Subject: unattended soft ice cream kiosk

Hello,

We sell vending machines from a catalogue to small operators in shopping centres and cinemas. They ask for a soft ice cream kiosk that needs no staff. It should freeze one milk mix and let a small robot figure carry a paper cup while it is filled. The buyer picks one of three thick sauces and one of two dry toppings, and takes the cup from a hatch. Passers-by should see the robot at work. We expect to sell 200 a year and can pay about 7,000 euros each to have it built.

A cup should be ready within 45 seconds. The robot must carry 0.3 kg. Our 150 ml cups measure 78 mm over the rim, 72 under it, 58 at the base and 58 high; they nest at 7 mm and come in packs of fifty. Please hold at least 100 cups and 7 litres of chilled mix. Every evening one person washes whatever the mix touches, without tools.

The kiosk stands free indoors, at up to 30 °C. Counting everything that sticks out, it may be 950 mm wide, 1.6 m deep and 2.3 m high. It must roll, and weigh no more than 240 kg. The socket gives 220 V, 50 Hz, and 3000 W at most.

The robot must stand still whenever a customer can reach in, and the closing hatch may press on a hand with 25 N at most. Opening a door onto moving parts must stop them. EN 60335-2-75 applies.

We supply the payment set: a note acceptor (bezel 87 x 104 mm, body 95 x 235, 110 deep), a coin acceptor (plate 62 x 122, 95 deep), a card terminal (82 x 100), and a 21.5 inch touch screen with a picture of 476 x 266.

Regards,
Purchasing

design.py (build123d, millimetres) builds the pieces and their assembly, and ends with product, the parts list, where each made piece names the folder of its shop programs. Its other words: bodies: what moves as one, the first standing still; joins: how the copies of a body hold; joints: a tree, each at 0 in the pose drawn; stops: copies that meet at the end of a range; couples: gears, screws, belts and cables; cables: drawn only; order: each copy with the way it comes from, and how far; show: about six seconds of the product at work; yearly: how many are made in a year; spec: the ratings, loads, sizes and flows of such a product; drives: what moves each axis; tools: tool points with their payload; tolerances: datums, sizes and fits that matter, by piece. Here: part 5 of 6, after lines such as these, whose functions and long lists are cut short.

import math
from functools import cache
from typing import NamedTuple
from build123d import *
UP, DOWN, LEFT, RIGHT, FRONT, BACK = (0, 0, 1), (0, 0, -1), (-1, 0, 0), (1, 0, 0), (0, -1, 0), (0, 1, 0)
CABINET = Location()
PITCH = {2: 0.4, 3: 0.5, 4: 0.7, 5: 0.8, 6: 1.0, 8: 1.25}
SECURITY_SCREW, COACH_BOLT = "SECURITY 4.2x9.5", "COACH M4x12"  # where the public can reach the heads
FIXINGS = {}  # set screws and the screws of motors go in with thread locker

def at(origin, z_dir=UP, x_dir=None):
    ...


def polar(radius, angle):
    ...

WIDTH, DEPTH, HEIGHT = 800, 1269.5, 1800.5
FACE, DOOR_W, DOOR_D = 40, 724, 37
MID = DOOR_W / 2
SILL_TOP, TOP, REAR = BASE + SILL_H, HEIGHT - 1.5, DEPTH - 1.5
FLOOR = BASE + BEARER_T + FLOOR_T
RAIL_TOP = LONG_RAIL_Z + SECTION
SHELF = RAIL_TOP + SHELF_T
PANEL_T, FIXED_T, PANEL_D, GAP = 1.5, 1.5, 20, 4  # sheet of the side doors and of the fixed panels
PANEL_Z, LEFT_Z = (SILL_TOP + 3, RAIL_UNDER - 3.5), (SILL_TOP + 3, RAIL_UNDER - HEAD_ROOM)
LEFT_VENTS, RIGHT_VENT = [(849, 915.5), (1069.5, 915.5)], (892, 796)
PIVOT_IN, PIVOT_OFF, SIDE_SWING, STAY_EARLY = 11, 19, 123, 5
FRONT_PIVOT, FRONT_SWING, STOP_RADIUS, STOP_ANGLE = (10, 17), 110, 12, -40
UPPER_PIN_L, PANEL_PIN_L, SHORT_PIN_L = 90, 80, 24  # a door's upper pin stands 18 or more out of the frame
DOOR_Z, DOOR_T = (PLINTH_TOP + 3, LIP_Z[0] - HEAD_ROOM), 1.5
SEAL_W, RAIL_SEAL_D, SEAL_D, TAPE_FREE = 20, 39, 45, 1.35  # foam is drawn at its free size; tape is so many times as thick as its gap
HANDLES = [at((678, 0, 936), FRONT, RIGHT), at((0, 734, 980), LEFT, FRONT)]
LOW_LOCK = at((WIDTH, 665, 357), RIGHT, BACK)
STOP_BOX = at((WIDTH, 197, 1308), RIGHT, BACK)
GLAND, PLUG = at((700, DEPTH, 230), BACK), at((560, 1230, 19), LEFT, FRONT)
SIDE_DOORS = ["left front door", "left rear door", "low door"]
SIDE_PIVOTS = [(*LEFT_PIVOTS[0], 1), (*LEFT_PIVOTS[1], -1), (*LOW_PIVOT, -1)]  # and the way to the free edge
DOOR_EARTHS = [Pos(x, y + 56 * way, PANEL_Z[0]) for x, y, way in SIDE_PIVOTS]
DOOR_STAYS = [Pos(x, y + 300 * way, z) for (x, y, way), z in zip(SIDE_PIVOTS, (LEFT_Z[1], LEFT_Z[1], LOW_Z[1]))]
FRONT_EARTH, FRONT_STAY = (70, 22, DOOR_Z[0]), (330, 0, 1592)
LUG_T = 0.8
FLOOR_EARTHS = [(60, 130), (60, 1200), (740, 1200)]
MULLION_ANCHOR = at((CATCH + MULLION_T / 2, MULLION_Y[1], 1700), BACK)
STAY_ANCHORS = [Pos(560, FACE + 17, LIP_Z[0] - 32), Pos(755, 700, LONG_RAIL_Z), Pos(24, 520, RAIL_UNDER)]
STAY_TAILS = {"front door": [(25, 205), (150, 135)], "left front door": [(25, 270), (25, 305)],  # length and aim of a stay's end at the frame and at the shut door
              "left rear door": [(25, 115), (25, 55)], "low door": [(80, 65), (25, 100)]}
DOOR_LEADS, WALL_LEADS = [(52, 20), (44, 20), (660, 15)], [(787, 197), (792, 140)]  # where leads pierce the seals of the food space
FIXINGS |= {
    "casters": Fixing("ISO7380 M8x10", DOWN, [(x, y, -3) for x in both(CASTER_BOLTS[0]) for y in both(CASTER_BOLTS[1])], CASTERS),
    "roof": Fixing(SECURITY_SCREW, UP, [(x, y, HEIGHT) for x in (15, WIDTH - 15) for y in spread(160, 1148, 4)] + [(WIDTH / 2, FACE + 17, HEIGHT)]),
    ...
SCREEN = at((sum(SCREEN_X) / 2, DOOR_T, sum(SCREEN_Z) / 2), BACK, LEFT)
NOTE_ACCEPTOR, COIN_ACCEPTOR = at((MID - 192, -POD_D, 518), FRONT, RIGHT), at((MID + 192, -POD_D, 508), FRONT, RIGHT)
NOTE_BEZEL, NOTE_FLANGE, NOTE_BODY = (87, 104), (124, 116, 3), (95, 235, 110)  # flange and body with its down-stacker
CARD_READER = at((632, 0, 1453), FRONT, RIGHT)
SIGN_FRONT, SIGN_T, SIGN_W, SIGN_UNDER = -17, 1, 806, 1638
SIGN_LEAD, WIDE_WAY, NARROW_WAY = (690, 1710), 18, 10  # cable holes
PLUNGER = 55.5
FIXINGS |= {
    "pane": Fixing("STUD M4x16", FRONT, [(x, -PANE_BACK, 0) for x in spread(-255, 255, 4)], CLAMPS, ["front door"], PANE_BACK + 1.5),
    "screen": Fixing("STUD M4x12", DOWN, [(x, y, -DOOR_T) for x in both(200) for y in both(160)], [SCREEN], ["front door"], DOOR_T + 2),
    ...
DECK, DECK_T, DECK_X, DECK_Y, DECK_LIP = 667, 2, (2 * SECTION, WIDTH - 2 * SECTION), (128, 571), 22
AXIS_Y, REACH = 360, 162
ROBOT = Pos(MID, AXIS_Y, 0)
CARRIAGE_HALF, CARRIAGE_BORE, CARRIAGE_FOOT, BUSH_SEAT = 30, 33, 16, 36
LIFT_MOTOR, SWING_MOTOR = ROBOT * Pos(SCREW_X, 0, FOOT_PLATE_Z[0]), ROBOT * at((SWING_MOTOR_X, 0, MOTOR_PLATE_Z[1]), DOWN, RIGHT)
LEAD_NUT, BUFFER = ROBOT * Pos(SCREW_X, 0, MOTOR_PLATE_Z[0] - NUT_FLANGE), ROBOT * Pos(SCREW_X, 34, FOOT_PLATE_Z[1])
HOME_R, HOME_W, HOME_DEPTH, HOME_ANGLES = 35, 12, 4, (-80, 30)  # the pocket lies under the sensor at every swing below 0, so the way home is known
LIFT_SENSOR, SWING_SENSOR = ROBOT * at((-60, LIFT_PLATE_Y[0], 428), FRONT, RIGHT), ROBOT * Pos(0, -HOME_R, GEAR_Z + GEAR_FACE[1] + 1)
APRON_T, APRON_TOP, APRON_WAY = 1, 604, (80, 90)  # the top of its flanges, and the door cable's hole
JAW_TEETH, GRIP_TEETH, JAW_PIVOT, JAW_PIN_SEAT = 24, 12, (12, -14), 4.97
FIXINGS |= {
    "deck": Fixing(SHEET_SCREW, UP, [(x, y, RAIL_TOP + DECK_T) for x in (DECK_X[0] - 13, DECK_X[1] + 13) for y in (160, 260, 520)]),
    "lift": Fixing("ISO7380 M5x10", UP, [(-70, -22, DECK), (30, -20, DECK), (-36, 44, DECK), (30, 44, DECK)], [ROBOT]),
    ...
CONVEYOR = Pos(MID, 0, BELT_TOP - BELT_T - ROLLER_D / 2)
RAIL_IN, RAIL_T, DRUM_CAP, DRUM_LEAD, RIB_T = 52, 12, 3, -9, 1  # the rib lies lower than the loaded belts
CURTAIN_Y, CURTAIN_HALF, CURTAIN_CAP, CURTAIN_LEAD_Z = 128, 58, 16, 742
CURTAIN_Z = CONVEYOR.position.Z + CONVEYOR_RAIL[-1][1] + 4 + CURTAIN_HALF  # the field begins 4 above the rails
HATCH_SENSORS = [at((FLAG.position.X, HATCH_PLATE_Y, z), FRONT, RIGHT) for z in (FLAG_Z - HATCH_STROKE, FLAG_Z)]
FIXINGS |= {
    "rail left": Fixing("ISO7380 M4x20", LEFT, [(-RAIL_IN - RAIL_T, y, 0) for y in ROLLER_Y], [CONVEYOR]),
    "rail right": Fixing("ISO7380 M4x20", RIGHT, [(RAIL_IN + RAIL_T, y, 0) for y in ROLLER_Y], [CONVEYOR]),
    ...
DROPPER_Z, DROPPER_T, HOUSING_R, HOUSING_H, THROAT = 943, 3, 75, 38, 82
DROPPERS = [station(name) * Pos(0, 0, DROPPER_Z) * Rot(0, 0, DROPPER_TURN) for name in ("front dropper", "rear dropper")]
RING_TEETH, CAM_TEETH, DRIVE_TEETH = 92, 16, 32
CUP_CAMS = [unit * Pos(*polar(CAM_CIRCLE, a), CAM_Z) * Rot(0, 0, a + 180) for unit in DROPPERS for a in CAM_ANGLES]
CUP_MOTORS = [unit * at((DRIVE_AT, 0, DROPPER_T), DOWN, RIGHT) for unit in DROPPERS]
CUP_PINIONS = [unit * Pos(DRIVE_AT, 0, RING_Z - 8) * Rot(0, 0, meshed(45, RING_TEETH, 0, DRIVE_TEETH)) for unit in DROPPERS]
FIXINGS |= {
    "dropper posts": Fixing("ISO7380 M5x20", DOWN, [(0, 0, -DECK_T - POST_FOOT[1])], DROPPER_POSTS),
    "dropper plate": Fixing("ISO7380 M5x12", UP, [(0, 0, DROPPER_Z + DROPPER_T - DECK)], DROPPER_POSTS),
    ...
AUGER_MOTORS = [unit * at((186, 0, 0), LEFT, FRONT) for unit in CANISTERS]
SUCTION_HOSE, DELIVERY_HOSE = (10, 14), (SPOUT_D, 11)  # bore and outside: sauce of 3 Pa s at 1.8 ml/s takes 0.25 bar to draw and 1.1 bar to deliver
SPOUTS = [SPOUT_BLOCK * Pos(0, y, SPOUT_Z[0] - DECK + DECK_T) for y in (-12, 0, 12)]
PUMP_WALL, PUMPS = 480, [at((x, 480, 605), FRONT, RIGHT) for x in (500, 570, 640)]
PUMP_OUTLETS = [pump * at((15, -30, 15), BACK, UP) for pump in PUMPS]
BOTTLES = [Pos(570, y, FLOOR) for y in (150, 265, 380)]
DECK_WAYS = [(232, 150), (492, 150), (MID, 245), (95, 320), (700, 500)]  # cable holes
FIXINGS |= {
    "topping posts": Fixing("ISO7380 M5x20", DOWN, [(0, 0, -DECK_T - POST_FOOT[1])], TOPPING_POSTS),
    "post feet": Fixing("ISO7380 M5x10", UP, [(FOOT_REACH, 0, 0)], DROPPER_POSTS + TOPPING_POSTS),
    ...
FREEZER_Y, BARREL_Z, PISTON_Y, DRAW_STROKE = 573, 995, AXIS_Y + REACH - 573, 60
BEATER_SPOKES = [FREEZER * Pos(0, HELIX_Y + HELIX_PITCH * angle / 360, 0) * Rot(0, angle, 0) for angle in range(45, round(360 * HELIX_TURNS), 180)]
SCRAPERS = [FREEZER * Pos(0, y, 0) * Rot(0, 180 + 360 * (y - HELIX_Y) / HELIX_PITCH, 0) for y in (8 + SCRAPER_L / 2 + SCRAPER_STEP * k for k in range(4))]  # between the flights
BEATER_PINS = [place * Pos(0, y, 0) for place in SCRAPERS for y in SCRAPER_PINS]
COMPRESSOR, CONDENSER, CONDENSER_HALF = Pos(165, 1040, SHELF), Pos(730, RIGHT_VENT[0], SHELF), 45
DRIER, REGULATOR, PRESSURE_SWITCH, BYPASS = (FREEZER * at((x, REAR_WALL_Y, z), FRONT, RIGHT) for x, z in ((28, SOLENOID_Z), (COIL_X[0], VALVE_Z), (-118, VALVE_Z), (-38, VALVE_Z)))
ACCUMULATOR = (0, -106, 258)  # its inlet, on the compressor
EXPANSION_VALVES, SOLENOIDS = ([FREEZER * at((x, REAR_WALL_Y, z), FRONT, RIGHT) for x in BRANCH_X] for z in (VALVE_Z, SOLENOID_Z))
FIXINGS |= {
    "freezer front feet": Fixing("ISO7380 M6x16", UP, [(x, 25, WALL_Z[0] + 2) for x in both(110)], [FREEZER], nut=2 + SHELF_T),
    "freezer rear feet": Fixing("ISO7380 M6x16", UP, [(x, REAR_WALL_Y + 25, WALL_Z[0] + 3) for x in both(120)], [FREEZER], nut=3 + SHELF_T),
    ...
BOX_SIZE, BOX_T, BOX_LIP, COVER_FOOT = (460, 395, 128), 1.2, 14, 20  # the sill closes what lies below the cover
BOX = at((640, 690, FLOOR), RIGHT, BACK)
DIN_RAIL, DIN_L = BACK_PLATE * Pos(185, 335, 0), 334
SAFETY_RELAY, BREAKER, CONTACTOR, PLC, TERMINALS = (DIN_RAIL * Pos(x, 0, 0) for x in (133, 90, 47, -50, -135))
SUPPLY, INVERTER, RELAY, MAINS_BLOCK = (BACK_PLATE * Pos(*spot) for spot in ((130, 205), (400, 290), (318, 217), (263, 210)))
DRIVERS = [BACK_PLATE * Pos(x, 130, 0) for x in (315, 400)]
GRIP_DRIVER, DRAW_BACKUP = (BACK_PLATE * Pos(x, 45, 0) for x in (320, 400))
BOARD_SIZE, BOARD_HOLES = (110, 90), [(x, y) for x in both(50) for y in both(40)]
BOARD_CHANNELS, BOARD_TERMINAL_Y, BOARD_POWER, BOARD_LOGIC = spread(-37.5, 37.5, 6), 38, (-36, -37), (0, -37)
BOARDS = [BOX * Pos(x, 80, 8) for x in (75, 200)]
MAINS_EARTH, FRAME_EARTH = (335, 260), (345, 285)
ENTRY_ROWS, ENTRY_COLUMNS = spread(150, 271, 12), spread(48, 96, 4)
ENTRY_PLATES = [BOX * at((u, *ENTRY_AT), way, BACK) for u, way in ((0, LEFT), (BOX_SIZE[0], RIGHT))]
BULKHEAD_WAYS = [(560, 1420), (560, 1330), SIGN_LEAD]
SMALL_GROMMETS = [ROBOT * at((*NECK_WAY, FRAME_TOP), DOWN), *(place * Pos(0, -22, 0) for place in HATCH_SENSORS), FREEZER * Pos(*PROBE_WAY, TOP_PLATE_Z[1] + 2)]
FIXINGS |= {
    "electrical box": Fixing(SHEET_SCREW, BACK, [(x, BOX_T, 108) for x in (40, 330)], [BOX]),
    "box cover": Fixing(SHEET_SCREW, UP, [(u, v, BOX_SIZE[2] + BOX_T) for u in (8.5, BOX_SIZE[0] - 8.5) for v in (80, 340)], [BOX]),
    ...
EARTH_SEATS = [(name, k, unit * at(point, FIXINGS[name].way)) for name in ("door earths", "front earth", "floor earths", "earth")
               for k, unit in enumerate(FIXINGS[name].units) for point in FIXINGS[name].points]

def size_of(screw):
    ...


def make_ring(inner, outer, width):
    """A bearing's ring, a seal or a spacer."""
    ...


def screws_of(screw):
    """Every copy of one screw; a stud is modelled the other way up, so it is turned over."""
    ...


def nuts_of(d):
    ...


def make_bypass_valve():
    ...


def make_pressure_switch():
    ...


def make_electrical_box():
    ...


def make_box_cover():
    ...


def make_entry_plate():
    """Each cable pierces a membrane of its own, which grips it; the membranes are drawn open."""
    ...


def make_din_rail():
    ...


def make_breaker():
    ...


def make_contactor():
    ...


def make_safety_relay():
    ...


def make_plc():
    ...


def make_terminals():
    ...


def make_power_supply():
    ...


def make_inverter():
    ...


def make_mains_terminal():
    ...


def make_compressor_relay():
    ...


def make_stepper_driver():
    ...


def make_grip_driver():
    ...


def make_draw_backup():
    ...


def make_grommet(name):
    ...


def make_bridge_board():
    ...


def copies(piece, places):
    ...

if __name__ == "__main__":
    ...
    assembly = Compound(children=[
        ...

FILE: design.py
        BYPASS * make_bypass_valve(),  # Bypass valve-1
        PRESSURE_SWITCH * make_pressure_switch(),  # Pressure switch-1
        BOX * make_electrical_box(),  # Electrical box-1
        BOX * make_box_cover(),  # Box cover-1
        *copies(make_entry_plate(), ENTRY_PLATES),  # Entry plate
        DIN_RAIL * make_din_rail(),  # DIN rail-1
        BREAKER * make_breaker(),  # Breaker-1
        CONTACTOR * make_contactor(),  # Contactor-1
        SAFETY_RELAY * make_safety_relay(),  # Safety relay-1
        PLC * make_plc(),  # PLC-1
        TERMINALS * make_terminals(),  # Terminals-1
        SUPPLY * make_power_supply(),  # Power supply-1
        INVERTER * make_inverter(),  # Inverter-1
        MAINS_BLOCK * make_mains_terminal(),  # Mains terminal-1
        RELAY * make_compressor_relay(),  # Compressor relay-1
        *copies(make_stepper_driver(), DRIVERS),  # Stepper driver
        GRIP_DRIVER * make_grip_driver(),  # Grip driver-1
        DRAW_BACKUP * make_draw_backup(),  # Draw backup-1
        *copies(make_grommet("deck"), [Pos(*way, DECK) for way in DECK_WAYS]),  # Deck grommet
        Pos(*DECK_WAYS[3], DROPPER_Z + DROPPER_T) * make_grommet("plate"),  # Plate grommet-1
        *copies(make_grommet("bulkhead"), [*(at((x, FREEZER_Y - 1, z), FRONT) for x, z in BULKHEAD_WAYS), Pos(*APRON_WAY, RAIL_TOP + APRON_T)]),  # Bulkhead grommet
        at((SIGN_LEAD[0], FACE + 1.5, SIGN_LEAD[1]), BACK) * make_grommet("header"),  # Header grommet-1
        *copies(make_grommet("small"), SMALL_GROMMETS),  # Small grommet
        *copies(make_bridge_board(), BOARDS),  # Bridge board
        *copies(make_ring(4.3, 8, LUG_T), [seat * Pos(0, 0, -FIXINGS[name].nut) for name, _, seat in EARTH_SEATS]),  # Earth lug
        *copies(make_ring(3, 4.2, 8), [board * Pos(x, y, -8) for board in BOARDS for x, y in BOARD_HOLES]),  # Standoff
        *screws_of("ISO4026 M3x5"),  # Set screw M3x5
        *screws_of("ISO4026 M4x6"),  # Set screw M4x6
        *screws_of("ISO4026 M5x8"),  # Set screw M5x8
        *screws_of("ISO4762 M2x5"),  # Cap screw M2x5
        *screws_of("ISO4762 M3x12"),  # Cap screw M3x12
        *screws_of("ISO4762 M3x14"),  # Cap screw M3x14
        *screws_of("ISO4762 M4x12"),  # Cap screw M4x12
        *screws_of("ISO4762 M4x20"),  # Cap screw M4x20
        *screws_of("ISO4762 M5x16"),  # Cap screw M5x16
        *screws_of("ISO7380 M3x10"),  # Button screw M3x10
        *screws_of("ISO7380 M3x16"),  # Button screw M3x16
        *screws_of("ISO7380 M3x6"),  # Button screw M3x6
        *screws_of("ISO7380 M3x8"),  # Button screw M3x8
        *screws_of("ISO7380 M4x12"),  # Button screw M4x12
        *screws_of("ISO7380 M4x20"),  # Button screw M4x20
        *screws_of("ISO7380 M4x30"),  # Button screw M4x30
        *screws_of("ISO7380 M4x6"),  # Button screw M4x6
        *screws_of("ISO7380 M4x8"),  # Button screw M4x8
        *screws_of("ISO7380 M5x10"),  # Button screw M5x10
        *screws_of("ISO7380 M5x12"),  # Button screw M5x12
        *screws_of("ISO7380 M5x20"),  # Button screw M5x20

        *screws_of("ISO7380 M6x16"),  # Button screw M6x16
        *screws_of("ISO7380 M6x25"),  # Button screw M6x25
        *screws_of("ISO7380 M8x10"),  # Button screw M8x10
        *screws_of("ISO7380 M8x12"),  # Button screw M8x12
        *screws_of("ROD M8x90"),  # Head stud M8x90
        *screws_of("DIN653 M3x6"),  # Thumb screw M3x6
        *screws_of("STUD M4x10"),  # Clinch stud M4x10
        *screws_of("STUD M4x12"),  # Clinch stud M4x12
        *screws_of("STUD M4x16"),  # Clinch stud M4x16
        *screws_of("STUD M8x25"),  # Clinch stud M8x25
        *screws_of("TAPPING 2.9x13"),  # Tapping screw 2.9x13
        *screws_of("TAPPING 2.9x19"),  # Tapping screw 2.9x19
        *screws_of("TAPPING 2.9x25"),  # Tapping screw 2.9x25
        *screws_of("TAPPING 2.9x32"),  # Tapping screw 2.9x32
        *screws_of("TAPPING 2.9x9.5"),  # Tapping screw 2.9x9.5
        *screws_of("TAPPING 4.2x13"),  # Tapping screw 4.2x13
        *screws_of("TAPPING 4.2x22"),  # Tapping screw 4.2x22
        *screws_of("TAPPING 4.2x9.5"),  # Tapping screw 4.2x9.5
        *screws_of(SECURITY_SCREW),  # Security screw 4.2x9.5
        *screws_of(COACH_BOLT),  # Coach bolt M4x12
        *nuts_of(4),  # Nut M4
        *nuts_of(6),  # Nut M6
        *nuts_of(8),  # Nut M8
    ])


# ---------------------------------------------------------------- the product

STEEL, SHEET, STAINLESS, ALUMINIUM, ACETAL = "mild steel S235", "steel DC01", "stainless steel 304", "aluminium 6061-T6", "acetal (POM)"
LIGHT_SHEET = "aluminium"  # 5754-H22, which folds at an inner radius of its own thickness
BLUE, PALE, PINK, WHITE, BLACK = "#2b9fe2 paint", "#dccbd0 paint", "#c67dba paint", "#eeeef0 plastic", "#17171a plastic"
SCREW_NAMES = {"ISO4762": "Cap screw", "ISO7380": "Button screw", "ISO4026": "Set screw", "TAPPING": "Tapping screw", "STUD": "Clinch stud", "ROD": "Head stud",
               "DIN653": "Thumb screw", "SECURITY": "Security screw", "COACH": "Coach bolt"}


def screw_name(screw):
    standard, size = screw.split()
    return f"{SCREW_NAMES[standard]} {size}"


def numbered():
    """The copies of each set of screws, and of its nuts, unit by unit."""
    count, screws, nuts = {}, {}, {}
    for name, fixing in FIXINGS.items():
        kinds = [(screws, screw_name(fixing.screw))] + [(nuts, f"Nut M{size_of(fixing.screw)[0]:g}")] * bool(fixing.nut)
        for table, kind in kinds:
            table[name] = []
            for _ in fixing.units:
                first = count.get(kind, 0)
                count[kind] = first + len(fixing.points)
                table[name].append([f"{kind}-{k + 1}" for k in range(first, count[kind])])
    return screws, nuts


SCREW_COPIES, NUT_COPIES = numbered()


def fasteners(body):
    return [copy for table in (SCREW_COPIES, NUT_COPIES) for name, units in table.items() for k, unit in enumerate(units)
            if FIXINGS[name].bodies[k % len(FIXINGS[name].bodies)] == body for copy in unit]


def each(name, last, first=1):
    return [f"{name}-{k}" for k in range(first, last + 1)]


def one(name):
    return name if name.startswith("@") or name.rpartition("-")[2].isdigit() else f"{name}-1"


def xyz(place, point=(0, 0, 0)):
    return [round(v, 3) for v in (place * Pos(*point)).position]


def way_of(place, way=UP):
    return [round(v, 5) for v in (place * Pos(*way)).position - place.position]


def threads(*names, place=CABINET, start=0, unit=0):
    """The tapped holes of a bought unit that stands at `place`, beginning `start` under the screws' heads."""
    holes = []
    for name in names:
        fixing = FIXINGS[name]
        d, length = size_of(fixing.screw)
        for point in fixing.points:
            seat = place.inverse() * fixing.units[unit] * at(point, fixing.way)
            holes.append({"male": False, "d": d, "pitch": PITCH[d], "from": xyz(seat, (0, 0, -start)), "to": xyz(seat, (0, 0, -length - 1.5 * PITCH[d]))})
    return holes


def made(folder, material, finish, **more):
    return {"folder": folder, "material": material, "finish": finish, **more}


def bought(name, finish, material, grams, **more):
    return {"bought": name, "finish": finish, "material": material, "grams": grams, **more}


def joined(how, piece, *others):
    return [[one(other), one(piece), how] for other in others]


def put(names, way=None, travel=100, **more):
    step = {"put": [one(n) for n in ([names] if isinstance(names, str) else names)], **more}
    return {**step, "from": list(way), "travel": travel} if way else step


def group(name, *steps):
    return {"group": name, "steps": list(steps)}


def screwed(*names, unit=None, part="both", beyond=()):
    """The steps that drive sets of screws, and then their nuts; `beyond` is the rest of their way out of a closed corner."""
    steps = []

    def come(copies, way, travel):
        return put(copies, path=[[v * travel for v in way], *map(list, beyond)]) if beyond else put(copies, way, travel)

    for name in names:
        fixing = FIXINGS[name]
        length = size_of(fixing.screw)[1]
        for k in range(len(fixing.units)) if unit is None else [unit]:
            way = way_of(fixing.units[k], fixing.way)
            if part != "nuts":
                steps.append(come(SCREW_COPIES[name][k], way, length + 2))
            if fixing.nut and part != "screws":
                steps.append(come(NUT_COPIES[name][k], [-v for v in way], length - fixing.nut + 2))
    return steps


def hinge(name, on, point, axis, **more):
    return {"name": name, "type": "hinge", "on": on, "moves": name, "at": list(point), "axis": list(axis), **more}


def slide(name, on, point, axis, span):
    return {"name": name, "type": "slide", "on": on, "moves": name, "at": list(point), "axis": list(axis), "range": list(span)}


def stop(joint, value, *pair):
    return {"joint": joint, "at": value, "between": [one(n) for n in pair]}


def couple(follows, drive, ratio, *pair, **more):
    return {"follows": follows, "drive": drive, "ratio": ratio, "between": [one(n) for n in pair], **more}


def drive(joint, fixed, moving, rated, peak, speed):
    return {"joint": joint, "by": [one(fixed), one(moving)], "rated": rated, "peak": peak, "speed": speed}


STEPPER = "stepper motor NEMA 17 x 48, 0.45 N m, 1.7 A"
LIFT_STEPPER = "stepper motor NEMA 17 x 48, 0.45 N m, 1.7 A, with integral lead screw Tr8x4 x 240 and brass flange nut"
GRIP_GEARMOTOR = "gear motor 16 mm with encoder, 24 V 2 W, 15 rpm, 0.3 N m"
CUP_GEARMOTOR = "gear motor 25 mm with output potentiometer, 24 V 5 W, 30 rpm, 0.6 N m"
GEARMOTOR = "planetary gear motor 36 mm, 24 V 15 W, 51:1, 95 rpm, 1 N m"
HATCH_GEARMOTOR = "self-locking worm gear motor with encoder, 24 V 8 W, 95 rpm, 0.25 N m"  # its driver limits it to 25 N on a hand
DRUM_MOTOR = "drum motor 30 x 98, 24 V 6 W, 95 rpm, 0.4 N m"
CURTAIN = "safety light curtain 120 mm, 24 V 2 W"
STOP_BUTTON = "break-glass emergency stop button, 2 NC 24 V 3 A"
CANISTER = "vending ingredient canister 1.4 L with auger, spout and lid"
PUMP = "peristaltic pump with gear motor, 24 V 5 W, 100 rpm, 2 bar"
BEATER_GEARMOTOR = "worm gear motor size 050 with output flange 160, 7.5:1, 220 V 750 W three-phase, 187 rpm"
ACTUATOR_NAME = "linear screw actuator 24 V 20 W, 60 mm, 300 N, with end switches"
FAN_NAME = "axial fan 300 mm with motor 220 V 80 W and guard"
FOAM_STRIP, FOAM_TAPE = (f"self-adhesive soft foam {kind} with a wipe-clean skin, 2 kPa at 30 % squeeze, cut to fit" for kind in (f"strip {SEAL_W} wide", "tape"))
HANDLE = "swing handle lock 146 mm, keyed"
VALVE_THREAD = threads("valves", place=DRIER, start=3)


SIDES_OF_DROPPERS = ("front", "rear")


def cam_names(k):
    return [f"{SIDES_OF_DROPPERS[k]} cams", *(f"{SIDES_OF_DROPPERS[k]} cam {n}" for n in (2, 3, 4))]


def dropper_joints(k):
    side = SIDES_OF_DROPPERS[k]
    return [hinge(name, "frame", xyz(CUP_CAMS[4 * k + n]), DOWN, **({} if n else {"range": [0, 180]})) for n, name in enumerate(cam_names(k))] + [
        hinge(f"{side} ring", "frame", xyz(DROPPERS[k]), DOWN), hinge(f"{side} cup pinion", "frame", xyz(CUP_PINIONS[k]), DOWN)]


def dropper_gears(k):
    side, ring, (first, *others) = SIDES_OF_DROPPERS[k], f"Ring gear-{k + 1}", cam_names(k)
    return [couple(f"{side} ring", first, -CAM_TEETH / RING_TEETH, ring, f"Cup cam-{4 * k + 1}"),
            couple(f"{side} cup pinion", f"{side} ring", -RING_TEETH / DRIVE_TEETH, f"Cup pinion-{k + 1}", ring),
            *(couple(name, f"{side} ring", -RING_TEETH / CAM_TEETH, f"Cup cam-{4 * k + n + 2}", ring) for n, name in enumerate(others))]


def moved(names, *path):
    return put(names, path=[list(move) for move in path])


def built(name, way, travel, *steps):
    """A group, and the step that brings it in; without a travel, `way` is a path."""
    return [group(name, *steps), put(f"@{name}", way, travel) if travel else moved(f"@{name}", *way)]


def bushed(door):
    """A door's two bushes are pressed in from below and above."""
    return [put(f"Hinge bush-{door}", DOWN, 10), put(f"Upper bush-{door}", UP, 10)]


def earthed(name, unit=0):
    """Earth studs, then their lugs, then their nuts."""
    lugs = [(f"Earth lug-{n + 1}", seat) for n, (key, k, seat) in enumerate(EARTH_SEATS) if (key, k) == (name, unit)]
    return [*screwed(name, unit=unit, part="screws"), put([lug for lug, _ in lugs], way_of(lugs[0][1], DOWN), 12), *screwed(name, unit=unit, part="nuts")]


def side_door(k):
    """What a side door gets before it is hung."""
    return [*bushed(2 + k), *earthed("door earths", k), *screwed("door stays", unit=k)]


def studs(unit, *names):
    return [copy for name in names for copy in SCREW_COPIES[name][unit]]


def latch(k, *path):
    return [moved(f"Latch cam-{k + 1}", *path), moved(SCREW_COPIES["latch cams"][k], *path)]


UNDER_SHELF = [(0, 0, -60), (-600, 0, 0)]
FRAME_STEPS = [
    put("Left sill"), put("Front left post", FRONT), put("Rear post-1", BACK), put("Left top rail", UP), put("Left mullion", LEFT),
    put([*each("Caster bearer", 2), "Front sill", *each("Rear rail", 2)], RIGHT, 800), put("Right sill", RIGHT), put("Front right post", FRONT),
    put("Rear post-2", BACK), put("Right top rail", UP), *built("floor", UP, 1700, put("Floor pan"), *earthed("floor earths")),
    put(["Left long rail", "Right long rail"], UP, 1300),
    put(each("Cross tube", 3), UP, 1300), put("Freezer shelf", UP, 1300), put("Header", FRONT), put("Header lip", FRONT), put("Plinth", FRONT),
    put(each("Plinth cap", 2), FRONT), put("Keeper", FRONT), put(["Bottom strip", "Top strip", "Hinge lug"], RIGHT), put("Right mullion", RIGHT), put("Middle strip", RIGHT),
    put(each("Panel lug", 2), RIGHT), put(each("Panel pin", 2), UP, 90),
    put(each("Caster", 4), DOWN), *screwed("casters"), put("Header grommet", BACK, 1300), put(["Door switch-1", "Lamp switch-1"], FRONT),
    *screwed("door switch", "stay anchors", unit=0, beyond=[(0, -100, 0)]), *screwed("door switch", unit=2, beyond=[(0, -100, 0)]),
    put(["Door switch-2", "Lamp switch-2"], LEFT), *screwed("door switch", "stay anchors", unit=1), *screwed("door switch", unit=3),
    *screwed("stay anchors", unit=2), *screwed("mullion anchor"), put("Door gasket", FRONT, 60),
]
LIFT_STEPS = [
    put("Lift plate"), put(each("Lift dowel", 2), UP, 10), put(each("Lift dowel", 4, 3), DOWN, 10), put(each("Lift dowel", 6, 5), FRONT, 15),
    put(["Lift rail", "Lift block"], FRONT, 30), *screwed("lift rail"), put("Sensor-1", FRONT, 30), *screwed("lift sensor"),
    *built("carriage", FRONT, 130, put("Carriage"), put(["Swing bearing outer-1", "Swing bearing inner-1"], DOWN, 20), put("Bearing spacer", UP, 80),
           *built("column", UP, 120, put("Column"), put(["Swing bearing outer-2", "Swing bearing inner-2"], DOWN, 120)),
           put("Motor plate", DOWN, 50), *screwed("motor plate"), put("Lift flag", UP, 90), *screwed("lift flag"), put(["Stepper", "Stepper shaft"], UP, 100), *screwed("swing motor"),
           put("Swing pinion", DOWN, 30), *screwed("swing pinion"), put("Swing gear", DOWN, 40), *screwed("swing gear front", "swing gear side"),
           put("Swing sensor", UP, 90), put("Sensor nut", UP, 90)),
    *screwed("carriage"),
    *built("lift foot", DOWN, 260, put("Lift foot"), put(["Lift motor", "Lead screw", "Lead nut"], DOWN, 260), *screwed("lift motor"), put("Buffer", UP, 20), *screwed("buffer")),
    *screwed("lift foot", "lead nut"), put("Lift head", UP, 100), *screwed("lift head"), put("Deck bush", UP, 100),
]
FIGURE_STEPS = [
    *built("gripper", UP, 200, put("Gripper frame"), moved(["Grip motor", "Grip motor shaft"], (0, 0, -14.5), (JAW_PIVOT[0], 0, 0), (0, -60, 0)), *screwed("grip motor"),
           put(each("Jaw pin", 2), UP, 30), put("Left jaw", UP, 30), put("Right jaw", UP, 30), put("Grip pinion", UP, 30), *screwed("grip pinion"),
           put("Robot foot", DOWN, 30), *screwed("foot")),
    *screwed("column"), *built("gripper cover", UP, 30, put("Gripper cover"), put("Small grommet-1", DOWN, 10)), put("Robot head", UP, 60), *screwed("head"), put("Eye board", FRONT, 30), *screwed("eye board"),
    put("Visor", FRONT, 20), put(each("Eye", 2), FRONT, 20), put("Left shell", LEFT, 70), put("Right shell", RIGHT, 70), *screwed("left shell", "right shell"),
    *(step for k, (cover, way) in enumerate((("Side disc-1", LEFT), ("Side disc-2", RIGHT), ("Crest-1", UP)))
      for step in (put(f"Magnet-{2 * k + 1}", way, 10), *built(f"cover {k + 1}", way, 20, put(cover), put(f"Magnet-{2 * k + 2}", [-v for v in way], 10)))),
    moved("Chest bezel", (0, -14, 0), (0, 0, 130)), *screwed("chest"),
]
CONVEYOR_STEPS = [
    put("Conveyor stand", UP), *screwed("stand"),
    *built("conveyor", UP, 100, put("Conveyor rail-1"), put("Idler axle", RIGHT, 20), put(["Drum axle", "Drum"], RIGHT, 20), *screwed("rail left"), put("Idler", RIGHT, 120),
           put("Conveyor bed", RIGHT, 120), put("Belt-1", RIGHT, 120), put("Belt rib", UP, 20), put("Belt-2", RIGHT, 120), put("Conveyor rail-2", RIGHT, 20), *screwed("rail right")),
    *screwed("bed left", "bed right"), put(each("Tunnel leg", 2), UP), *screwed("legs"),
    *built("tunnel", UP, 120, put("Tunnel shield"), put(each("Tunnel side", 2), FRONT, 20), put(["Light curtain-1", *each("Curtain cap", 2)], FRONT, 120),
           put(["Light curtain-2", *each("Curtain cap", 4, 3)], FRONT, 120), *screwed("curtains")),
    *screwed("shield"), moved("Tunnel floor", (0, 0, -18), (0, -150, 0)),
]
DROPPER_STEPS = [
    put(each("Dropper post", 2), UP, 300), *screwed("dropper posts"),
    *built("droppers", UP, 150, put("Dropper plate"), put([*each("Cup collar", 2), "Plate grommet"], UP, 20), *(put([f"Cup motor-{k}", f"Cup motor shaft-{k}"], UP, 50) for k in (1, 2)),
           *screwed("cup motor"), put(each("Cup pinion", 2), DOWN, 30), *screwed("cup pinion"), put(each("Ring gear", 2), DOWN, 60), put(each("Cup cam", 8), DOWN, 40),
           put(each("Dropper housing", 2), DOWN, 50), *screwed("housing"), put(each("Guide ring", 2), DOWN, 20), *screwed("guide ring")),
    *screwed("dropper plate"), put(each("Cup tube", 2), UP, 60), put(each("Cup sensor", 2), UP, 400), put(["Front cups", "Rear cups"], UP, 500),
]
TOPPING_STEPS = [
    put("Spout block", DOWN, 40), *screwed("spout block"), put(each("Jam spout", 3), UP, 400), *screwed("spouts"),
    *built("drip tray", UP, 100, put("Drip tray"), put("Drip tray end-1", FRONT, 10), put("Drip tray end-2", BACK, 10)),
    put(each("Topping post", 2), UP, 400), *screwed("topping posts"), *built("funnel", UP, 150, put("Funnel arm"), put("Funnel", UP, 40)), *screwed("funnel arm"),
    put("Topping shelf", UP, 30), *screwed("topping shelf"), *(put([f"Gearmotor-{k}", f"Gearmotor shaft-{k}"], RIGHT, 60) for k in (1, 2)), *screwed("auger motors"),
    *(moved([f"Canister-{k}", f"Canister lid-{k}", f"Auger-{k}"], (-25, 0, 0), (0, 0, 320)) for k in (1, 2)), *screwed("canisters"),
    *built("pumps", DOWN, 130, put("Pump bracket"), *(put([f"Jam pump-{k}", f"Pump rotor-{k}"], FRONT, 60) for k in (1, 2, 3)), *screwed("pumps")), *screwed("pump bracket"),
    put(each("Hose clamp", 6), DOWN, 20),
]
VALVES = ["Drier", "Pressure regulator", "Pressure switch", "Bypass valve", *each("Expansion valve", 2), *each("Solenoid valve", 2)]
FREEZER_STEPS = [
    put("Barrel"), put("Barrel flange", FRONT, 20), put("Jacket spiral", BACK, 300), *built("jacket", BACK, 300, put("Jacket"), put(each("Refrigerant stub", 2), DOWN, 30)),
    put("Jacket ring", BACK, 60), put("Feed pipe", UP, 30), put("Rear cap", BACK, 30), put("Drain pipe", DOWN, 30),
    *built("hopper", UP, 250, put("Hopper"), put(each("Hopper end", 2), UP, 200), put("Hopper coil", DOWN, 20)), put("Cold casing", DOWN, 420),
    *built("front wall", FRONT, 50, put("Freezer front wall"), put("Nozzle sensor", BACK, 40), *screwed("nozzle sensor")), *screwed("barrel flange"),
    *built("rear wall", BACK, 130, put("Freezer rear wall"), *screwed("reducer", part="screws"), put(VALVES, FRONT, 20), *screwed("valves")),
    *built("beater drive", BACK, 60, put(["Beater drive", "Beater drive shaft"]), *built("drive socket", FRONT, 150, put("Drive socket"), put("Drive key", UP, 10)),
           put("Socket washer", BACK, 10), *screwed("drive socket")),
    *(moved(NUT_COPIES["reducer"][0][k:k + 2], (0, 14, 0), (x, 0, 0), (0, 150, 0)) for k, x in ((0, -55), (2, 55))),
    *built("freezer top", UP, 20, put("Freezer top"), *screwed("bridge")), *screwed("top plate front", "top plate rear"), put("Insulation", in_place="poured"),
    *built("air tube", UP, 220, put("Air tube"), put("Air riser", UP, 20)),
    *built("agitator", UP, 190, put("Hopper bridge"), put("Small grommet-4", UP, 10), put(["Gearmotor-3", "Gearmotor shaft-3"], UP, 30), *screwed("agitator motor"),
           *built("agitator shaft", DOWN, 30, put("Agitator shaft"), put("Agitator seal", UP, 10), put("Agitator paddle", DOWN, 20)),
           *screwed("agitator"), put("Level probe", DOWN, 20), *screwed("level probe")),
    put(each("Knurled nut", 2), UP, 20), put("Lid seal", UP, 30), *built("hopper lid", UP, 30, put("Hopper lid"), put("Lid foam", UP, 30)), put(each("Knurled nut", 4, 3), UP, 30),
    *built("beater", FRONT, 450, put("Beater shaft"), *(put(f"Beater spoke-{k + 1}", way_of(place), 30) for k, place in enumerate(BEATER_SPOKES)),
           put("Beater helix", FRONT, 300), put("Shaft seal", BACK, 100),
           *(put(f"{name}-{k + 1}", way_of(place), 30) for name, places in (("Beater pin", BEATER_PINS), ("Scraper spring", BEATER_PINS), ("Scraper", SCRAPERS))
             for k, place in enumerate(places))),
]
HEAD_STEPS = [
    put("Freezer head"), put("Head seal", BACK, 10), put("Nozzle", UP, 180),
    *built("piston", UP, 180, put("Piston"), put("Piston seal", DOWN, 110), put("Nose seal", DOWN, 20),
           *built("actuator", UP, 30, put("Actuator bracket"), put(["Draw actuator", "Actuator rod"], UP, 130), *screwed("actuator")), put("Piston pin", LEFT, 30)),
]
HATCH_STEPS = [
    put("Hatch plate"), put(["Hatch motor", "Hatch motor shaft"], BACK, 40), *screwed("hatch motor"), put("Hatch pinion", FRONT, 30), *screwed("hatch pinion"),
    put([*each("Sensor", 3, 2), *each("Small grommet", 3, 2)], FRONT, 20), *screwed("hatch sensors"),
    *built("shutter", FRONT, 30, put("Shutter"), put(["Rack", "Hatch flag"], BACK, 20), *screwed("rack", "flag"), put("Shutter edge", UP, 20)),
    put("Left guide", LEFT, 30), put("Right guide", RIGHT, 30), *screwed("guides"),
]
BOX_STEPS = [
    put("Electrical box"), put(each("Standoff", 8), RIGHT, 130), *earthed("earth"), put(each("Bridge board", 2), RIGHT, 130), *screwed("boards"),
    put(["Power supply", "Inverter", "Compressor relay", "Mains terminal", *each("Stepper driver", 2), "Grip driver", "Draw backup"], RIGHT, 130),
    *screwed("supply", "inverter", "relay", "mains block", "drivers", "grip driver", "draw backup"),
    put("DIN rail", RIGHT, 130), *screwed("din rail"), put(["Safety relay", "Breaker", "Contactor", "PLC", "Terminals"], RIGHT, 130),
    put("Entry plate-1", FRONT, 10), put("Entry plate-2", BACK, 10),
]
DOOR_STEPS = [
    put("Front door"), put(["Hinge plate", "Edge stiffener"], BACK, 50), *screwed("pane", "screen", "speaker", part="screws"), put(each("Pod rim", 2), FRONT, 20), put(["Note pod face", "Coin pod face"], FRONT, 20),
    *screwed("coin box", "note acceptor", part="screws"), *earthed("front earth"), *screwed("front stay"), *bushed(1), put("Door glide", DOWN, 10),
    put(each("Door bumper", 2), BACK, 10), put("Window pane", BACK, 50), put(each("Pane clamp", 4), BACK, 50),
    put(["Touch screen", "Speaker", "Coin box"], BACK, 110), *screwed("pane", "screen", "speaker", "coin box", part="nuts"), put("Computer", BACK, 20), *screwed("computer"),
    put("Hatch bezel", FRONT, 50), put("Bezel back", BACK, 50), *screwed("bezel"), put("Hatch sleeve", FRONT, 60), put("Bezel inlay", FRONT, 10), put("Coin acceptor", FRONT, 120),
    put("Note acceptor", BACK, 150), *screwed("note acceptor", part="nuts"), *screwed("coin acceptor"), put(["Card reader base", "Card reader", "Card display"], FRONT, 20), *screwed("card reader"),
    put(["Handle plate-1", "Front lever"], FRONT, 45), *screwed("front handle"), put("Apron seal", BACK, 50),
]


def cable(d, finish, *corners):
    """A run with bends of three and a half diameters; a body's name among the corners carries those that follow it."""
    body, spots = "frame", []
    for corner in corners:
        if isinstance(corner, str):
            body = corner
        elif not spots or Vector(*corner) != spots[-1][1]:
            spots.append((body, Vector(*corner)))
    ways = [b - a for (_, a), (_, b) in zip(spots, spots[1:])]
    through = [(*spots[0], ways[0])]
    for (body, spot), come, go in zip(spots[1:], ways, ways[1:]):
        reach = min(max(3.5 * d * math.tan(math.radians(come.get_angle(go)) / 2), d), 0.48 * come.length, 0.48 * go.length)
        through += [(body, spot - come.normalized() * reach, come), (body, spot + go.normalized() * reach, go)]
    through.append((*spots[-1], ways[-1]))
    return {"d": d, "finish": finish, "through": [[body, [round(v, 2) for v in spot], [round(v, 3) for v in way.normalized()]] for body, spot, way in through]}


def lead(d, *corners):
    return cable(d, "black rubber", *corners)


def earth(*corners):
    return cable(3, "#8fb030 plastic", *corners)


def stay(anchor, door, stud, pivot, turn):
    """A cord that hangs in a loop behind the shut door, and is taut when the door has turned so far about its pivot; its eyelets point toward that pull."""
    taut = math.dist(anchor, xyz(Pos(*pivot) * Rot(0, 0, turn) * Pos(*pivot).inverse(), stud))
    a, b = (xyz(Pos(*end), (*polar(*tail), 0)) for end, tail in zip((anchor, stud), STAY_TAILS[door]))
    low = (a[2] + b[2] - taut + math.dist(anchor, a) + math.dist(a[:2], b[:2]) + math.dist(b, stud)) / 2 - 11
    return cable(3, "#d8d8d8 plastic", anchor, a, (*a[:2], low), door, (*b[:2], low), b, stud)


def in_box(*points):
    return [xyz(BOX, point) for point in points]


def exit_by(terminal, row, column):
    """From a terminal to a row and column of the cable entries."""
    (u, v, w), height, out = terminal, ENTRY_ROWS[row], ENTRY_COLUMNS[column]
    return [terminal, (u, 274, w), (u, 274, out), (u, height, out)] if v > 280 else [terminal, (u, v, out), (u, height, out)]


def forward(terminal, lane, x, aside=0):
    """From a terminal out through the front of the electrical box, and across under the deck to x; lanes lie side by side."""
    start = exit_by(terminal, lane % 12, lane // 12 + 2 * (terminal[1] > 280))
    return then(in_box(*start, (-30 - 3 * lane - aside, *start[-1][1:])), X(x))


def rearward(terminal, lane):
    """From a terminal out through the back of the electrical box, and down into a drip loop under the gap behind the shelf."""
    start = exit_by(terminal, lane % 5, lane // 5)
    *_, (x, y, z) = points = in_box(*start, (BOX_SIZE[0] + 20, *start[-1][1:]))
    return then(points, (x, y + 30, z - 25), Y(REAR - 13 - 9 * (lane % 5)))


def then(points, *moves):
    """Goes on from the last point by moves along one axis each, or to a whole point; a body's name may stand between them."""
    points, last = list(points), list(points[-1])
    for move in moves:
        if isinstance(move, dict):
            last = [move.get(axis, value) for axis, value in zip("xyz", last)]
        elif not isinstance(move, str):
            last = list(move)
        points.append(move if isinstance(move, str) else last)
    return points


def X(x):
    return {"x": x}


def Y(y):
    return {"y": y}


def Z(z):
    return {"z": z}


def sockets(spot):
    """One socket of either bridge board, in the electrical box."""
    return [xyz(BOX.inverse() * board, (*spot, 1.6)) for board in BOARDS]


def channel(board, k):
    return sockets((BOARD_CHANNELS[k], BOARD_TERMINAL_Y))[board]


def plc(k):
    return 78 + 7 * k, 290, 30


def safety(k):
    return 310 + 8 * (k % 3), 287, 20 + 14 * (k // 3)


SUCTION = [Y(985), Z(930), (*xyz(COMPRESSOR, ACCUMULATOR)[:2], 930), xyz(COMPRESSOR, ACCUMULATOR)]  # the line that both branches share
CABLES = [
    # supply
    lead(9, xyz(PLUG), (700, 1230, 19), (700, 1330, 60), (700, 1330, 230), (700, 1236, 230), *in_box((510, 161, 96), (263, 161, 96), (263, 204, 96), (263, 204, 19.2))),
    lead(5, *in_box((253, 216, 19.2), (253, 216, 38), (268, 255, 38), (268, 293, 38))),
    earth(*in_box((275, 216, 19.2), (275, 216, 62), (MAINS_EARTH[0], 216, 62), (*MAINS_EARTH, 62), (*MAINS_EARTH, 10))),
    earth(*then(in_box((*FRAME_EARTH, 10), (*FRAME_EARTH, 112), (FRAME_EARTH[0], 150, 112), (380, 150, 112), (420, 150, 96), (480, 150, 96)),
                Z(180), (*FLOOR_EARTHS[2], 180), Z(FLOOR + 9))),
    earth(*then([(*FLOOR_EARTHS[0], FLOOR + 9)], Z(240), "front door", (*FRONT_EARTH[:2], 240), Z(DOOR_Z[0] + 10.5))),
    *(earth(*then([(*spot, FLOOR + 9)], Z(225), door, xyz(stud, (0, 0, 72)), Z(PANEL_Z[0] + 10.5))) for spot, door, stud in zip(FLOOR_EARTHS, SIDE_DOORS, DOOR_EARTHS)),
    lead(5, *in_box((228, 296, 56), (228, 236, 56), (298, 236, 56), (298, 236, 29.2))),
    lead(3, *in_box((189, 290, 38), (189, 200, 42), (298, 200, 42), (298, 200, 29.2))),
    lead(5, *in_box((275, 366, 51.2), (275, 366, 100), (232, 366, 100), (232, 366, 65.2))),
    lead(4, *in_box((284, 293, 20), (284, 240, 20), (237.5, 240, 20))),
    lead(5, *in_box((244, 296, 50), (244, 245, 50), (362.5, 245, 50))),
    lead(4, *in_box((45, 262.5, 20), (45, 307, 20))),
    lead(3, *in_box((65, 335, 36), (70, 335, 36))),
    lead(3, *in_box((57, 307, 14), (57, 279, 14), (220, 279, 14), (220, 296, 14))),
    *(lead(3, *in_box((216 + 5 * k, 296, 44), (216 + 5 * k, 135 - 5 * k, 44), (u, 135 - 5 * k, 44), (u, v, 44), (u, v, w))) for k, (u, v, w) in enumerate(sockets(BOARD_POWER))),
    *(lead(4, *in_box((150 + 12 * k, 290, 56), (150 + 12 * k, v, 56), (u, v, 56), (u, v, w)))
      for k, (u, v, w) in enumerate([*sockets(BOARD_LOGIC), (330, 175, 35.2), (415, 175, 35.2), (296, 63, 21.2)])),
    lead(3, *in_box((196, 290, 50), (196, 228, 50), (362.5, 228, 50))),
    # safety relay: its supply, the contactor's coil, its signal to the PLC, and the stepper drivers' supply in and out
    *(lead(3, *in_box(a, (a[0], v, a[2]), (b[0], v, b[2]), b)) for a, b, v in
      ((safety(6), (41, 307, 22), 272), (safety(7), (250, 296, 36), 268), (safety(8), plc(14), 276), (safety(9), (226, 296, 44), 264))),
    *(lead(3, *in_box(safety(k), (safety(k)[0], 125, safety(k)[2]), (u, 100, safety(k)[2]), (u, 85, safety(k)[2]), (u, 85, 35.2))) for k, u in ((10, 300), (11, 385))),
    # the grip driver's supply, from the same zone; the draw backup's lead from its bridge board, and the cores of the doors' second contacts, which go on past the relay
    lead(3, *in_box(safety(13), (318, 63, 76), (318, 63, 21.2))),
    lead(4, *in_box(channel(0, 5), (112.5, 118, 66), (112.5, 27, 66), (380, 27, 66), (380, 27, 36.2))),
    lead(3, *in_box(safety(14), (326, 63, 76), (400, 63, 76), (400, 63, 36.2))),
    # robot
    lead(5, *then(forward((315, 80, 35.2), 6, 304), Z(348), Y(381))),
    lead(5, *then(forward((400, 80, 35.2), 5, 470), Z(545), Y(440), Z(410), "lift", Y(360), Z(480), X(438))),
    lead(3, *then(forward(plc(0), 10, 265), Z(428), Y(414), X(296))),
    lead(3, *then(forward(plc(1), 11, 482), Z(535), Y(400), Z(390), "lift", Y(300), Z(500), X(MID), Y(AXIS_Y - HOME_R), Z(469))),
    lead(2, *then(forward((307, 63, 21.2), 7, 492), Y(280), Z(520), X(359), Z(320), "lift", Y(361), "swing", Z(742), (353, 364, 756))),
    lead(2.5, *then(forward(plc(4), 7, 486, 60), Y(286), Z(514), X(362), Z(326), "lift", Y(356), "swing", Z(742), (353, 361, 756))),
    lead(3, *then(forward(plc(2), 8, 498), Y(274), Z(526), X(365), Z(314), "lift", Y(362), "swing", Z(745), (370, 372, 780), Z(832), (MID, 342, 832), Z(844))),
    # conveyor, hatch and light curtains
    lead(2.5, *then(forward(channel(0, 1), 9, 506), Y(245), Z(605), X(440), (MID, 245, 640), Z(690), (445, 254, 690), Z(CONVEYOR.position.Z + DRUM_LEAD), X(MID + RAIL_IN))),
    lead(4, *then(forward(channel(0, 2), 4, 490), Y(180), Z(520), X(376), Y(74.5), Z(490))),
    lead(3, *then(forward(plc(5), 4, 478, 60), Y(174), Z(526), X(367), Y(74.5), Z(490))),
    *(lead(2.5, *then(forward(terminal, k, 245 - 8 * k), Y(110), Z(place.position.Z - 22), X(place.position.X), Y(55), Z(place.position.Z - 13)))
      for k, (terminal, place) in enumerate(zip((plc(3), safety(3)), HATCH_SENSORS))),
    *(lead(3, *then(forward(safety(4 + k), 2 + k, way[0] + 12 * k), Y(way[1]), X(way[0]), Z(CURTAIN_LEAD_Z), Y(CURTAIN_Y), X(x), Z(CURTAIN_Z - CURTAIN_HALF - CURTAIN_CAP)))
      for k, (way, x) in enumerate(zip(DECK_WAYS, (290, 434)))),
    # droppers, toppings and pumps
    *(lead(3, *then(forward(channel(0, 3 + k), 12 + k, 91 + 8 * k), Y(320), Z(1025), xyz(CUP_MOTORS[k], (0, 0, -79)), Z(1000))) for k in (0, 1)),
    lead(3, *then(forward(plc(7), 14, 95), Y(316), Z(1012), (120, 235, 1012), (200, 200, 1012), (261, 200, 1012), Y(224), Z(997))),
    lead(3, *then(forward(plc(8), 15, 95), Y(324), Z(1012), (110, 440, 1012), (180, 465, 1012), (217, 465, 1012), Y(448), Z(997))),
    *(lead(4, *then(forward(channel(1, k), 16 + k, 660), Y(497 + 6 * k), X(700), Z(1020), (750, xyz(AUGER_MOTORS[k])[1], 1020), Z(1068.5))) for k in (0, 1)),
    *(lead(3, *then(forward(socket, 18 + k, place.position.X), Y(552), Z(605), Y(528)))
      for k, (socket, place) in enumerate(zip((channel(0, 0), channel(1, 3), channel(1, 4)), PUMPS))),
    # freezer, lamps and stop button
    lead(8, *then(rearward((400, 217.5, 48), 0), Z(845), X(520), Y(1085), X(447))),
    lead(7, *then(rearward((328, 236, 29.2), 5), Z(895), X(182), Y(880), Z(843), X(219))),
    lead(7, *then([(219, 880, 815)], X(70), Y(1125), Z(700), X(135))),
    lead(5, *then(rearward((328, 222, 29.2), 1), Z(794), X(560), Y(RIGHT_VENT[0]), X(605))),
    *(lead(3, *then(rearward(plc(12 + k), 2 + k), Z(730), X(576 - 8 * k), Y(785 + 10 * k), X(place.position.X), Y(819))) for k, place in enumerate(SOLENOIDS)),
    lead(3, *then(rearward(plc(6), 4), Z(780), X(548), Y(640), X(MID), Y(FREEZER_Y + 6), Z(810))),
    lead(4, *then(rearward((420, 63, 36.2), 7), Z(1330), X(560), Y(522), (430, 522, 1300), X(380))),
    lead(4, *then(rearward(channel(1, 5), 8), Z(1390), X(570), Y(668), X(MID), Z(1365.5))),
    lead(3, *then(rearward(plc(9), 9), Z(1355), X(578), Y(637), X(422), Z(1293), Y(646))),
    lead(3, *then(rearward(plc(10), 12), Z(1420), X(560), Y(563), X(512))),
    lead(3, *then(rearward(safety(12), 10), Z(SHELF + 20), X(592), Y(955), X(140), Y(804), (100, 804, SHELF + 7), X(PANEL_T + PLUNGER + 12))),
    lead(3, *then([(PANEL_T + PLUNGER + 12, 796, SHELF + 7)], X(90), Z(SIGN_LEAD[1] + 4), X(SIGN_LEAD[0]), Y(150), X(614), Z(1589), Y(DOOR_T + PLUNGER + 12))),
    lead(3, *then([(606, DOOR_T + PLUNGER + 12, 1589)], Y(563), Z(1429), X(512))),
    lead(3, *then(rearward(plc(11), 13), Z(SIGN_LEAD[1]), X(SIGN_LEAD[0]), Y(10), (718, 10, 1925), Y(SIGN_FRONT))),
    lead(4, *then(forward(safety(0), 21, WALL_LEADS[0][0]), Y(WALL_LEADS[0][1]), Z(1270), X(765), Z(1308), X(WIDTH))),
    lead(3, *then(forward(safety(1), 23, WALL_LEADS[1][0]), Y(WALL_LEADS[1][1]), Z(1560), X(765), (700, 100, 1589), X(650), Y(FACE + 29))),
    lead(3, *then(rearward(safety(2), 14), Z(SHELF + 14), X(592), Y(955), X(150), Y(760), (90, 760, SHELF + 7), X(PANEL_T + PLUNGER + 12))),

    # front door
    lead(7, *then(forward((50, 307, 20), 22, APRON_WAY[0]), Y(APRON_WAY[1]), Z(1180), "front door", (60, 50, 1235), (300, 56, 1235), Z(1376))),
    lead(5, "front door", *then([(251, 56, 1416)], X(215), Y(41.5))),
    lead(4, "front door", *then([(401, 56, 1440)], (632, 56, 1453), Y(0))),
    lead(4, "front door", *then([(280, 56, 1376)], Z(1222), (*DOOR_LEADS[0], 1222), Z(518), X(NOTE_ACCEPTOR.position.X - NOTE_BODY[0] / 2))),
    lead(3, "front door", *then([(270, 56, 1376)], Z(1246), (*DOOR_LEADS[1], 1246), Z(240), X(310), Z(280), X(341))),
    lead(4, "front door", *then([(360, 56, 1376)], Z(1235), (*DOOR_LEADS[2], 1235), Z(508), X(572))),
    # door stays, of polyester cord with an eyelet at each end: flat under the upright screws and studs, angled on the mullion's screw and the front door's stud
    stay(xyz(STAY_ANCHORS[0], (0, 0, -4)), "front door", (FRONT_STAY[0], 13, FRONT_STAY[2]), FRONT_PIVOT, STAY_EARLY - FRONT_SWING),
    *(stay(anchor, door, xyz(stud, (0, 0, -10.5)), pivot[:2], way * (SIDE_SWING - STAY_EARLY)) for anchor, door, stud, pivot, way in
      zip([xyz(STAY_ANCHORS[2], (0, 0, -4)), xyz(MULLION_ANCHOR, (0, 0, 4)), xyz(STAY_ANCHORS[1], (0, 0, -4))], SIDE_DOORS, DOOR_STAYS, SIDE_PIVOTS, (1, -1, 1))),
    # jam hoses
    *(cable(SUCTION_HOSE[1], "#e8d9d9 plastic", *then([xyz(BOTTLES[k], (0, 0, 8))], Z(z), (*xyz(PUMPS[k], (-15, -30, 15))[:2], z), xyz(PUMPS[k], (-15, -30, 15))))
      for k, z in enumerate((455, 480, 420))),
    *(cable(DELIVERY_HOSE[1], "#e8d9d9 plastic", *then([xyz(PUMP_OUTLETS[k])], Z(z), (*xyz(SPOUTS[k])[:2], z), xyz(SPOUTS[k]))) for k, z in enumerate((497, 500, 503))),
    # warm: compressor, condenser, drier, and on to the two solenoids and their expansion valves; the hot-gas bypass into the suction line; the pressure switch's two capillaries
    *(cable(8, "copper", *then([first], *moves)) for first, *moves in [
        [(255, 1055, 732), X(290), Y(1185), Z(950), X(715), Y(1100)], [(715, 1100, 620), Y(1150), X(535), Y(820), Z(835), X(390), Y(873), Z(785)],
        [(390, 873, 675), Z(636), X(484), Z(695)], [(434, 873, 636), Z(695)], *([(x, 873, 765), Z(795)] for x in (434, 484)),
        [(255, 1055, 732), X(324), Y(873), Z(795)], [(324, 873, 865), Z(903), (MID, 797, 880)]]),
    cable(2.5, "copper", *then([(290, 1110, 732)], Z(700), X(255), Y(885), Z(800))), cable(2.5, "copper", *then([(290, 850, 735)], X(235), Y(875), Z(800))),
    # cold, in foam sleeves: valve, hopper coil, regulator, accumulator; valve, jacket, and a tee into the same suction line
    *(cable(14, "black rubber", *then([first], *moves)) for first, *moves in [
        *([(x, 873, 865), Z(895)] for x in (434, 290)), [(290, 873, 795), Z(735), *SUCTION],
        [(484, 873, 865), Z(902), Y(700), (484, 597, 858), X(MID), Z(903)], [(MID, 797, 903), Z(735), X(290), *SUCTION]]),
    # the droppers' potentiometers: three cores each, to an analogue input of the PLC
    *(lead(2.5, *then(forward(plc(15 + k), 16 + k, 92 + 6 * k, 30), Y(323), Z(1030), xyz(CUP_MOTORS[k], (0, 6, -84)), Z(1000))) for k in (0, 1)),
]


product = {
    "name": "Soft ice cream robot kiosk",
    "yearly": 200,
    "pieces": {
        "Front left post": made("front_left_post", STEEL, BLUE),
        "Front right post": made("front_right_post", STEEL, BLUE),
        "Rear post": made("rear_post", STEEL, BLUE),
        "Left sill": made("left_sill", STEEL, PALE),
        "Right sill": made("right_sill", STEEL, PALE),
        "Left top rail": made("left_top_rail", STEEL, PALE),
        "Right top rail": made("right_top_rail", STEEL, PALE),
        "Rear rail": made("rear_rail", STEEL, PALE),
        "Front sill": made("front_sill", STEEL, PALE),
        "Plinth": made("plinth", STEEL, PALE),
        "Plinth cap": made("plinth_cap", STEEL, PALE),
        "Caster bearer": made("caster_bearer", STEEL, PALE),
        "Floor pan": made("floor_pan", SHEET, PALE),
        "Left long rail": made("left_long_rail", STEEL, PALE),
        "Right long rail": made("right_long_rail", STEEL, PALE),
        "Cross tube": made("cross_tube", STEEL, PALE),
        "Freezer shelf": made("freezer_shelf", SHEET, PALE),
        "Header": made("header", SHEET, PALE),
        "Header lip": made("header_lip", STEEL, PALE),
        "Hinge lug": made("hinge_lug", STEEL, PALE),
        "Panel lug": made("panel_lug", STEEL, PINK),
        "Left mullion": made("left_mullion", STEEL, PINK),
        "Right mullion": made("right_mullion", STEEL, PINK),
        "Bottom strip": made("bottom_strip", STEEL, PINK),
        "Top strip": made("top_strip", STEEL, PINK),
        "Middle strip": made("middle_strip", STEEL, PINK),
        "Keeper": made("keeper", SHEET, PALE),
        "Caster": bought("swivel caster 100 mm with brake, polyurethane, 150 kg", "black rubber", "steel", 850),
        "Roof": made("roof", LIGHT_SHEET, PALE),
        "Rear panel": made("rear_panel", LIGHT_SHEET, BLUE),
        "Left front door": made("left_front_door", LIGHT_SHEET, BLUE, inside=PINK),
        "Left rear door": made("left_rear_door", LIGHT_SHEET, BLUE, inside=PINK),
        "Door stiffener": made("door_stiffener", STEEL, PINK),
        "Front strip": bought("self-adhesive pile weatherstrip 5.5 x 8", "grey plastic", "foam", 25),
        "Rear strip": bought("self-adhesive pile weatherstrip 5.5 x 8", "grey plastic", "foam", 25),
        "Filter seat": made("filter_seat", SHEET, PINK),
        "Air filter": bought("washable air filter 420 x 450 x 14, 0.5 mm nylon mesh in a plastic frame with seats for six magnets", BLACK, "PA6", 300),
        "Left chamber seal": bought(FOAM_STRIP, "black rubber", "foam", 40),
        "Right chamber seal": bought(FOAM_STRIP, "black rubber", "foam", 40),
        "Tall panel": made("tall_panel", LIGHT_SHEET, BLUE, inside=PINK),
        "Vent panel": made("vent_panel", LIGHT_SHEET, BLUE, inside=PINK),
        "Clinch nut": {"bought": "CLINCH M4"},
        "Low door": made("low_door", LIGHT_SHEET, BLUE, inside=PINK),
        "Hinge bush": made("hinge_bush", ACETAL, WHITE),
        "Upper bush": made("upper_bush", ACETAL, WHITE),
        "Door glide": bought("push-in glide 12 x 3 for an 8.5 mm hole", WHITE, "PA6", 1),
        "Lower hinge pin": {"bought": "ISO2338 6x40"},
        "Upper hinge pin": {"bought": f"ISO2338 6x{UPPER_PIN_L}"},
        "Panel pin": {"bought": f"ISO2338 6x{PANEL_PIN_L}"},
        "Short hinge pin": {"bought": f"ISO2338 6x{SHORT_PIN_L}"},
        "Handle plate": bought(HANDLE, BLACK, "zinc", 150, threads=threads("front handle", place=HANDLES[0], start=DOOR_T)),
        "Front lever": bought(HANDLE, BLACK, "zinc", 95, threads=threads("latch cams", place=HANDLES[0], start=0.1)),
        "Handle lever": bought(HANDLE, BLACK, "zinc", 90, threads=threads("latch cams", place=HANDLES[1], start=0.1, unit=1)),
        "Lock body": bought("snap-in cam lock 19 mm, keyed", BLACK, "zinc", 25),
        "Lock plug": bought("snap-in cam lock 19 mm, keyed", BLACK, "zinc", 20, threads=threads("latch cams", place=LOW_LOCK, start=0.1, unit=2)),
        "Latch cam": made("latch_cam", STAINLESS, "stainless steel"),
        "Stop box": bought(STOP_BUTTON, "#a82028 plastic", "ABS", 155, threads=threads("stop box", place=STOP_BOX, start=FIXED_T)),
        "Stop glass": bought(STOP_BUTTON, WHITE, "glass", 5),
        "Gland": bought("cable gland M16 for 5 to 10 mm", BLACK, "PA6", 9, threads=[{"male": True, "d": 16, "pitch": 1.5, "from": [0, 0, 0], "to": [0, 0, -8]}]),
        "Gland nut": bought("lock nut M16x1.5", BLACK, "PA6", 2, threads=[{"male": False, "d": 16, "pitch": 1.5, "from": [0, 0, 0], "to": [0, 0, 5]}]),
        "Mains plug": bought("mains plug 250 V 16 A", BLACK, "PVC", 45),
        "Front door": made("front_door", SHEET, BLUE, inside=PINK),
        "Hinge plate": made("hinge_plate", STEEL, PINK),
        "Edge stiffener": made("edge_stiffener", STEEL, PINK),
        "Door gasket": bought(FOAM_TAPE, "black rubber", "foam", 20),
        "Apron seal": bought(FOAM_STRIP, "black rubber", "foam", 25),
        "Door bumper": {"bought": "FOOT 16x3"},
        "Door switch": bought("door interlock switch, plunger with 6 mm travel and a pull-out service position, two contacts 24 V 3 A", BLACK, "PA6", 20),
        "Lamp switch": bought("door interlock switch, positive-break plunger with 6 mm travel and no service position, 24 V 3 A", BLACK, "PA6", 20),
        "Pod rim": made("pod_rim", SHEET, "#e3bdd3 paint"),
        "Note pod face": made("note_pod_face", SHEET, BLUE),
        "Coin pod face": made("coin_pod_face", SHEET, BLUE),
        "Note acceptor": bought("note acceptor with down-stacker for 300 notes, MDB 24 V 10 W", "#221f27 plastic", "ABS", 1250),
        "Coin acceptor": bought("coin acceptor, 62 x 122 plate, 24 V 3 W", "chrome", "zinc", 350),
        "Coin box": made("coin_box", "galvanised steel DX51D", "zinc steel"),
        "Card reader base": bought("card terminal, MDB 24 V 5 W", BLACK, "ABS", 90, threads=threads("card reader", place=CARD_READER, start=DOOR_T)),
        "Card reader": bought("card terminal, MDB 24 V 5 W", "#c5b918 plastic", "ABS", 190),
        "Card display": bought("card terminal, MDB 24 V 5 W", BLACK, "glass", 10),
        "Touch screen": bought("open-frame touch monitor 21.5 inch, 1920 x 1080, 24 V 25 W", "#8aa892 plastic", "steel", 4200, threads=threads("computer", place=SCREEN, start=2)),
        "Computer": bought("Android computer with 4G and WiFi modem and antenna, 24 V 15 W", BLACK, "aluminium", 450),
        "Speaker": bought("panel exciter loudspeaker 4 ohm 10 W", BLACK, "steel", 150),
        "Window pane": made("window_pane", "acrylic", "clear"),
        "Pane clamp": made("pane_clamp", STAINLESS, "stainless steel"),
        "Hatch bezel": made("hatch_bezel", "acrylic", WHITE),
        "Hatch sleeve": made("hatch_sleeve", "acrylic", WHITE),
        "Bezel inlay": made("bezel_inlay", "acrylic", "#f08fb4 plastic"),
        "Bezel back": made("bezel_back", "acrylic", WHITE),
        "Sign rim": made("sign_rim", LIGHT_SHEET, "#d98ad6 paint"),
        "Sign face": made("sign_face", LIGHT_SHEET, PINK),
        "Sign back": made("sign_back", LIGHT_SHEET, PINK),
        "Sign post": made("sign_post", ALUMINIUM, PINK),
        "Cone light": made("cone_light", "acrylic", "#ffffff plastic"),
        "Cone lamp": bought("LED sign module 24 V 2 W, self-adhesive", WHITE, "PC", 20),
        "Stepper": bought(STEPPER, BLACK, "steel", 365, threads=threads("lift motor", place=LIFT_MOTOR, start=8)),
        "Stepper shaft": bought(STEPPER, "steel", "steel", 5),
        "Sensor": bought("inductive proximity switch, range 4 mm, 24 V NPN", "#2c66b8 plastic", "ABS", 10, threads=threads("lift sensor", place=LIFT_SENSOR, start=10)),
        "Swing sensor": bought("inductive proximity switch M8x1 x 30, flush, range 2 mm, 24 V NPN", "chrome", "brass", 10,
                               threads=[{"male": True, "d": 8, "pitch": 1, "from": [0, 0, 0], "to": [0, 0, 30]}]),
        "Sensor nut": {"bought": "ISO4035 M8x1"},
        "Deck": made("deck", STAINLESS, "stainless steel"),
        "Apron": made("apron", STAINLESS, "stainless steel"),
        "Lift plate": made("lift_plate", ALUMINIUM, "aluminium"),
        "Lift head": made("lift_head", ALUMINIUM, "aluminium"),
        "Lift foot": made("lift_foot", ALUMINIUM, "aluminium"),
        "Lift dowel": {"bought": "ISO2338 4x12"},
        "Lift rail": bought("linear ball guide MGW15H, rail 250 mm", "steel", "steel", 715),
        "Lift block": bought("linear ball guide MGW15H, rail 250 mm", "steel", "steel", 215, threads=threads("carriage", place=ROBOT, start=CARRIAGE_FOOT)),
        "Carriage": made("carriage", ALUMINIUM, "aluminium"),
        "Motor plate": made("motor_plate", ALUMINIUM, "aluminium"),
        "Lift flag": made("lift_flag", SHEET, "blackened steel"),
        "Lift motor": bought(LIFT_STEPPER, BLACK, "steel", 360, threads=threads("lift motor", place=LIFT_MOTOR, start=8)),
        "Lead screw": bought(LIFT_STEPPER, "steel", "steel", 80),
        "Lead nut": bought(LIFT_STEPPER, "brass", "brass", 12, threads=threads("lead nut", place=LEAD_NUT, start=5)),
        "Buffer": bought("rubber stop buffer 15 x 32 with M4 insert", "black rubber", "rubber", 10, threads=threads("buffer", place=BUFFER, start=8)),
        "Swing bearing outer": {"bought": "BEARING 6805"},
        "Swing bearing inner": {"bought": "BEARING 6805"},
        "Bearing spacer": made("bearing_spacer", STAINLESS, "stainless steel"),
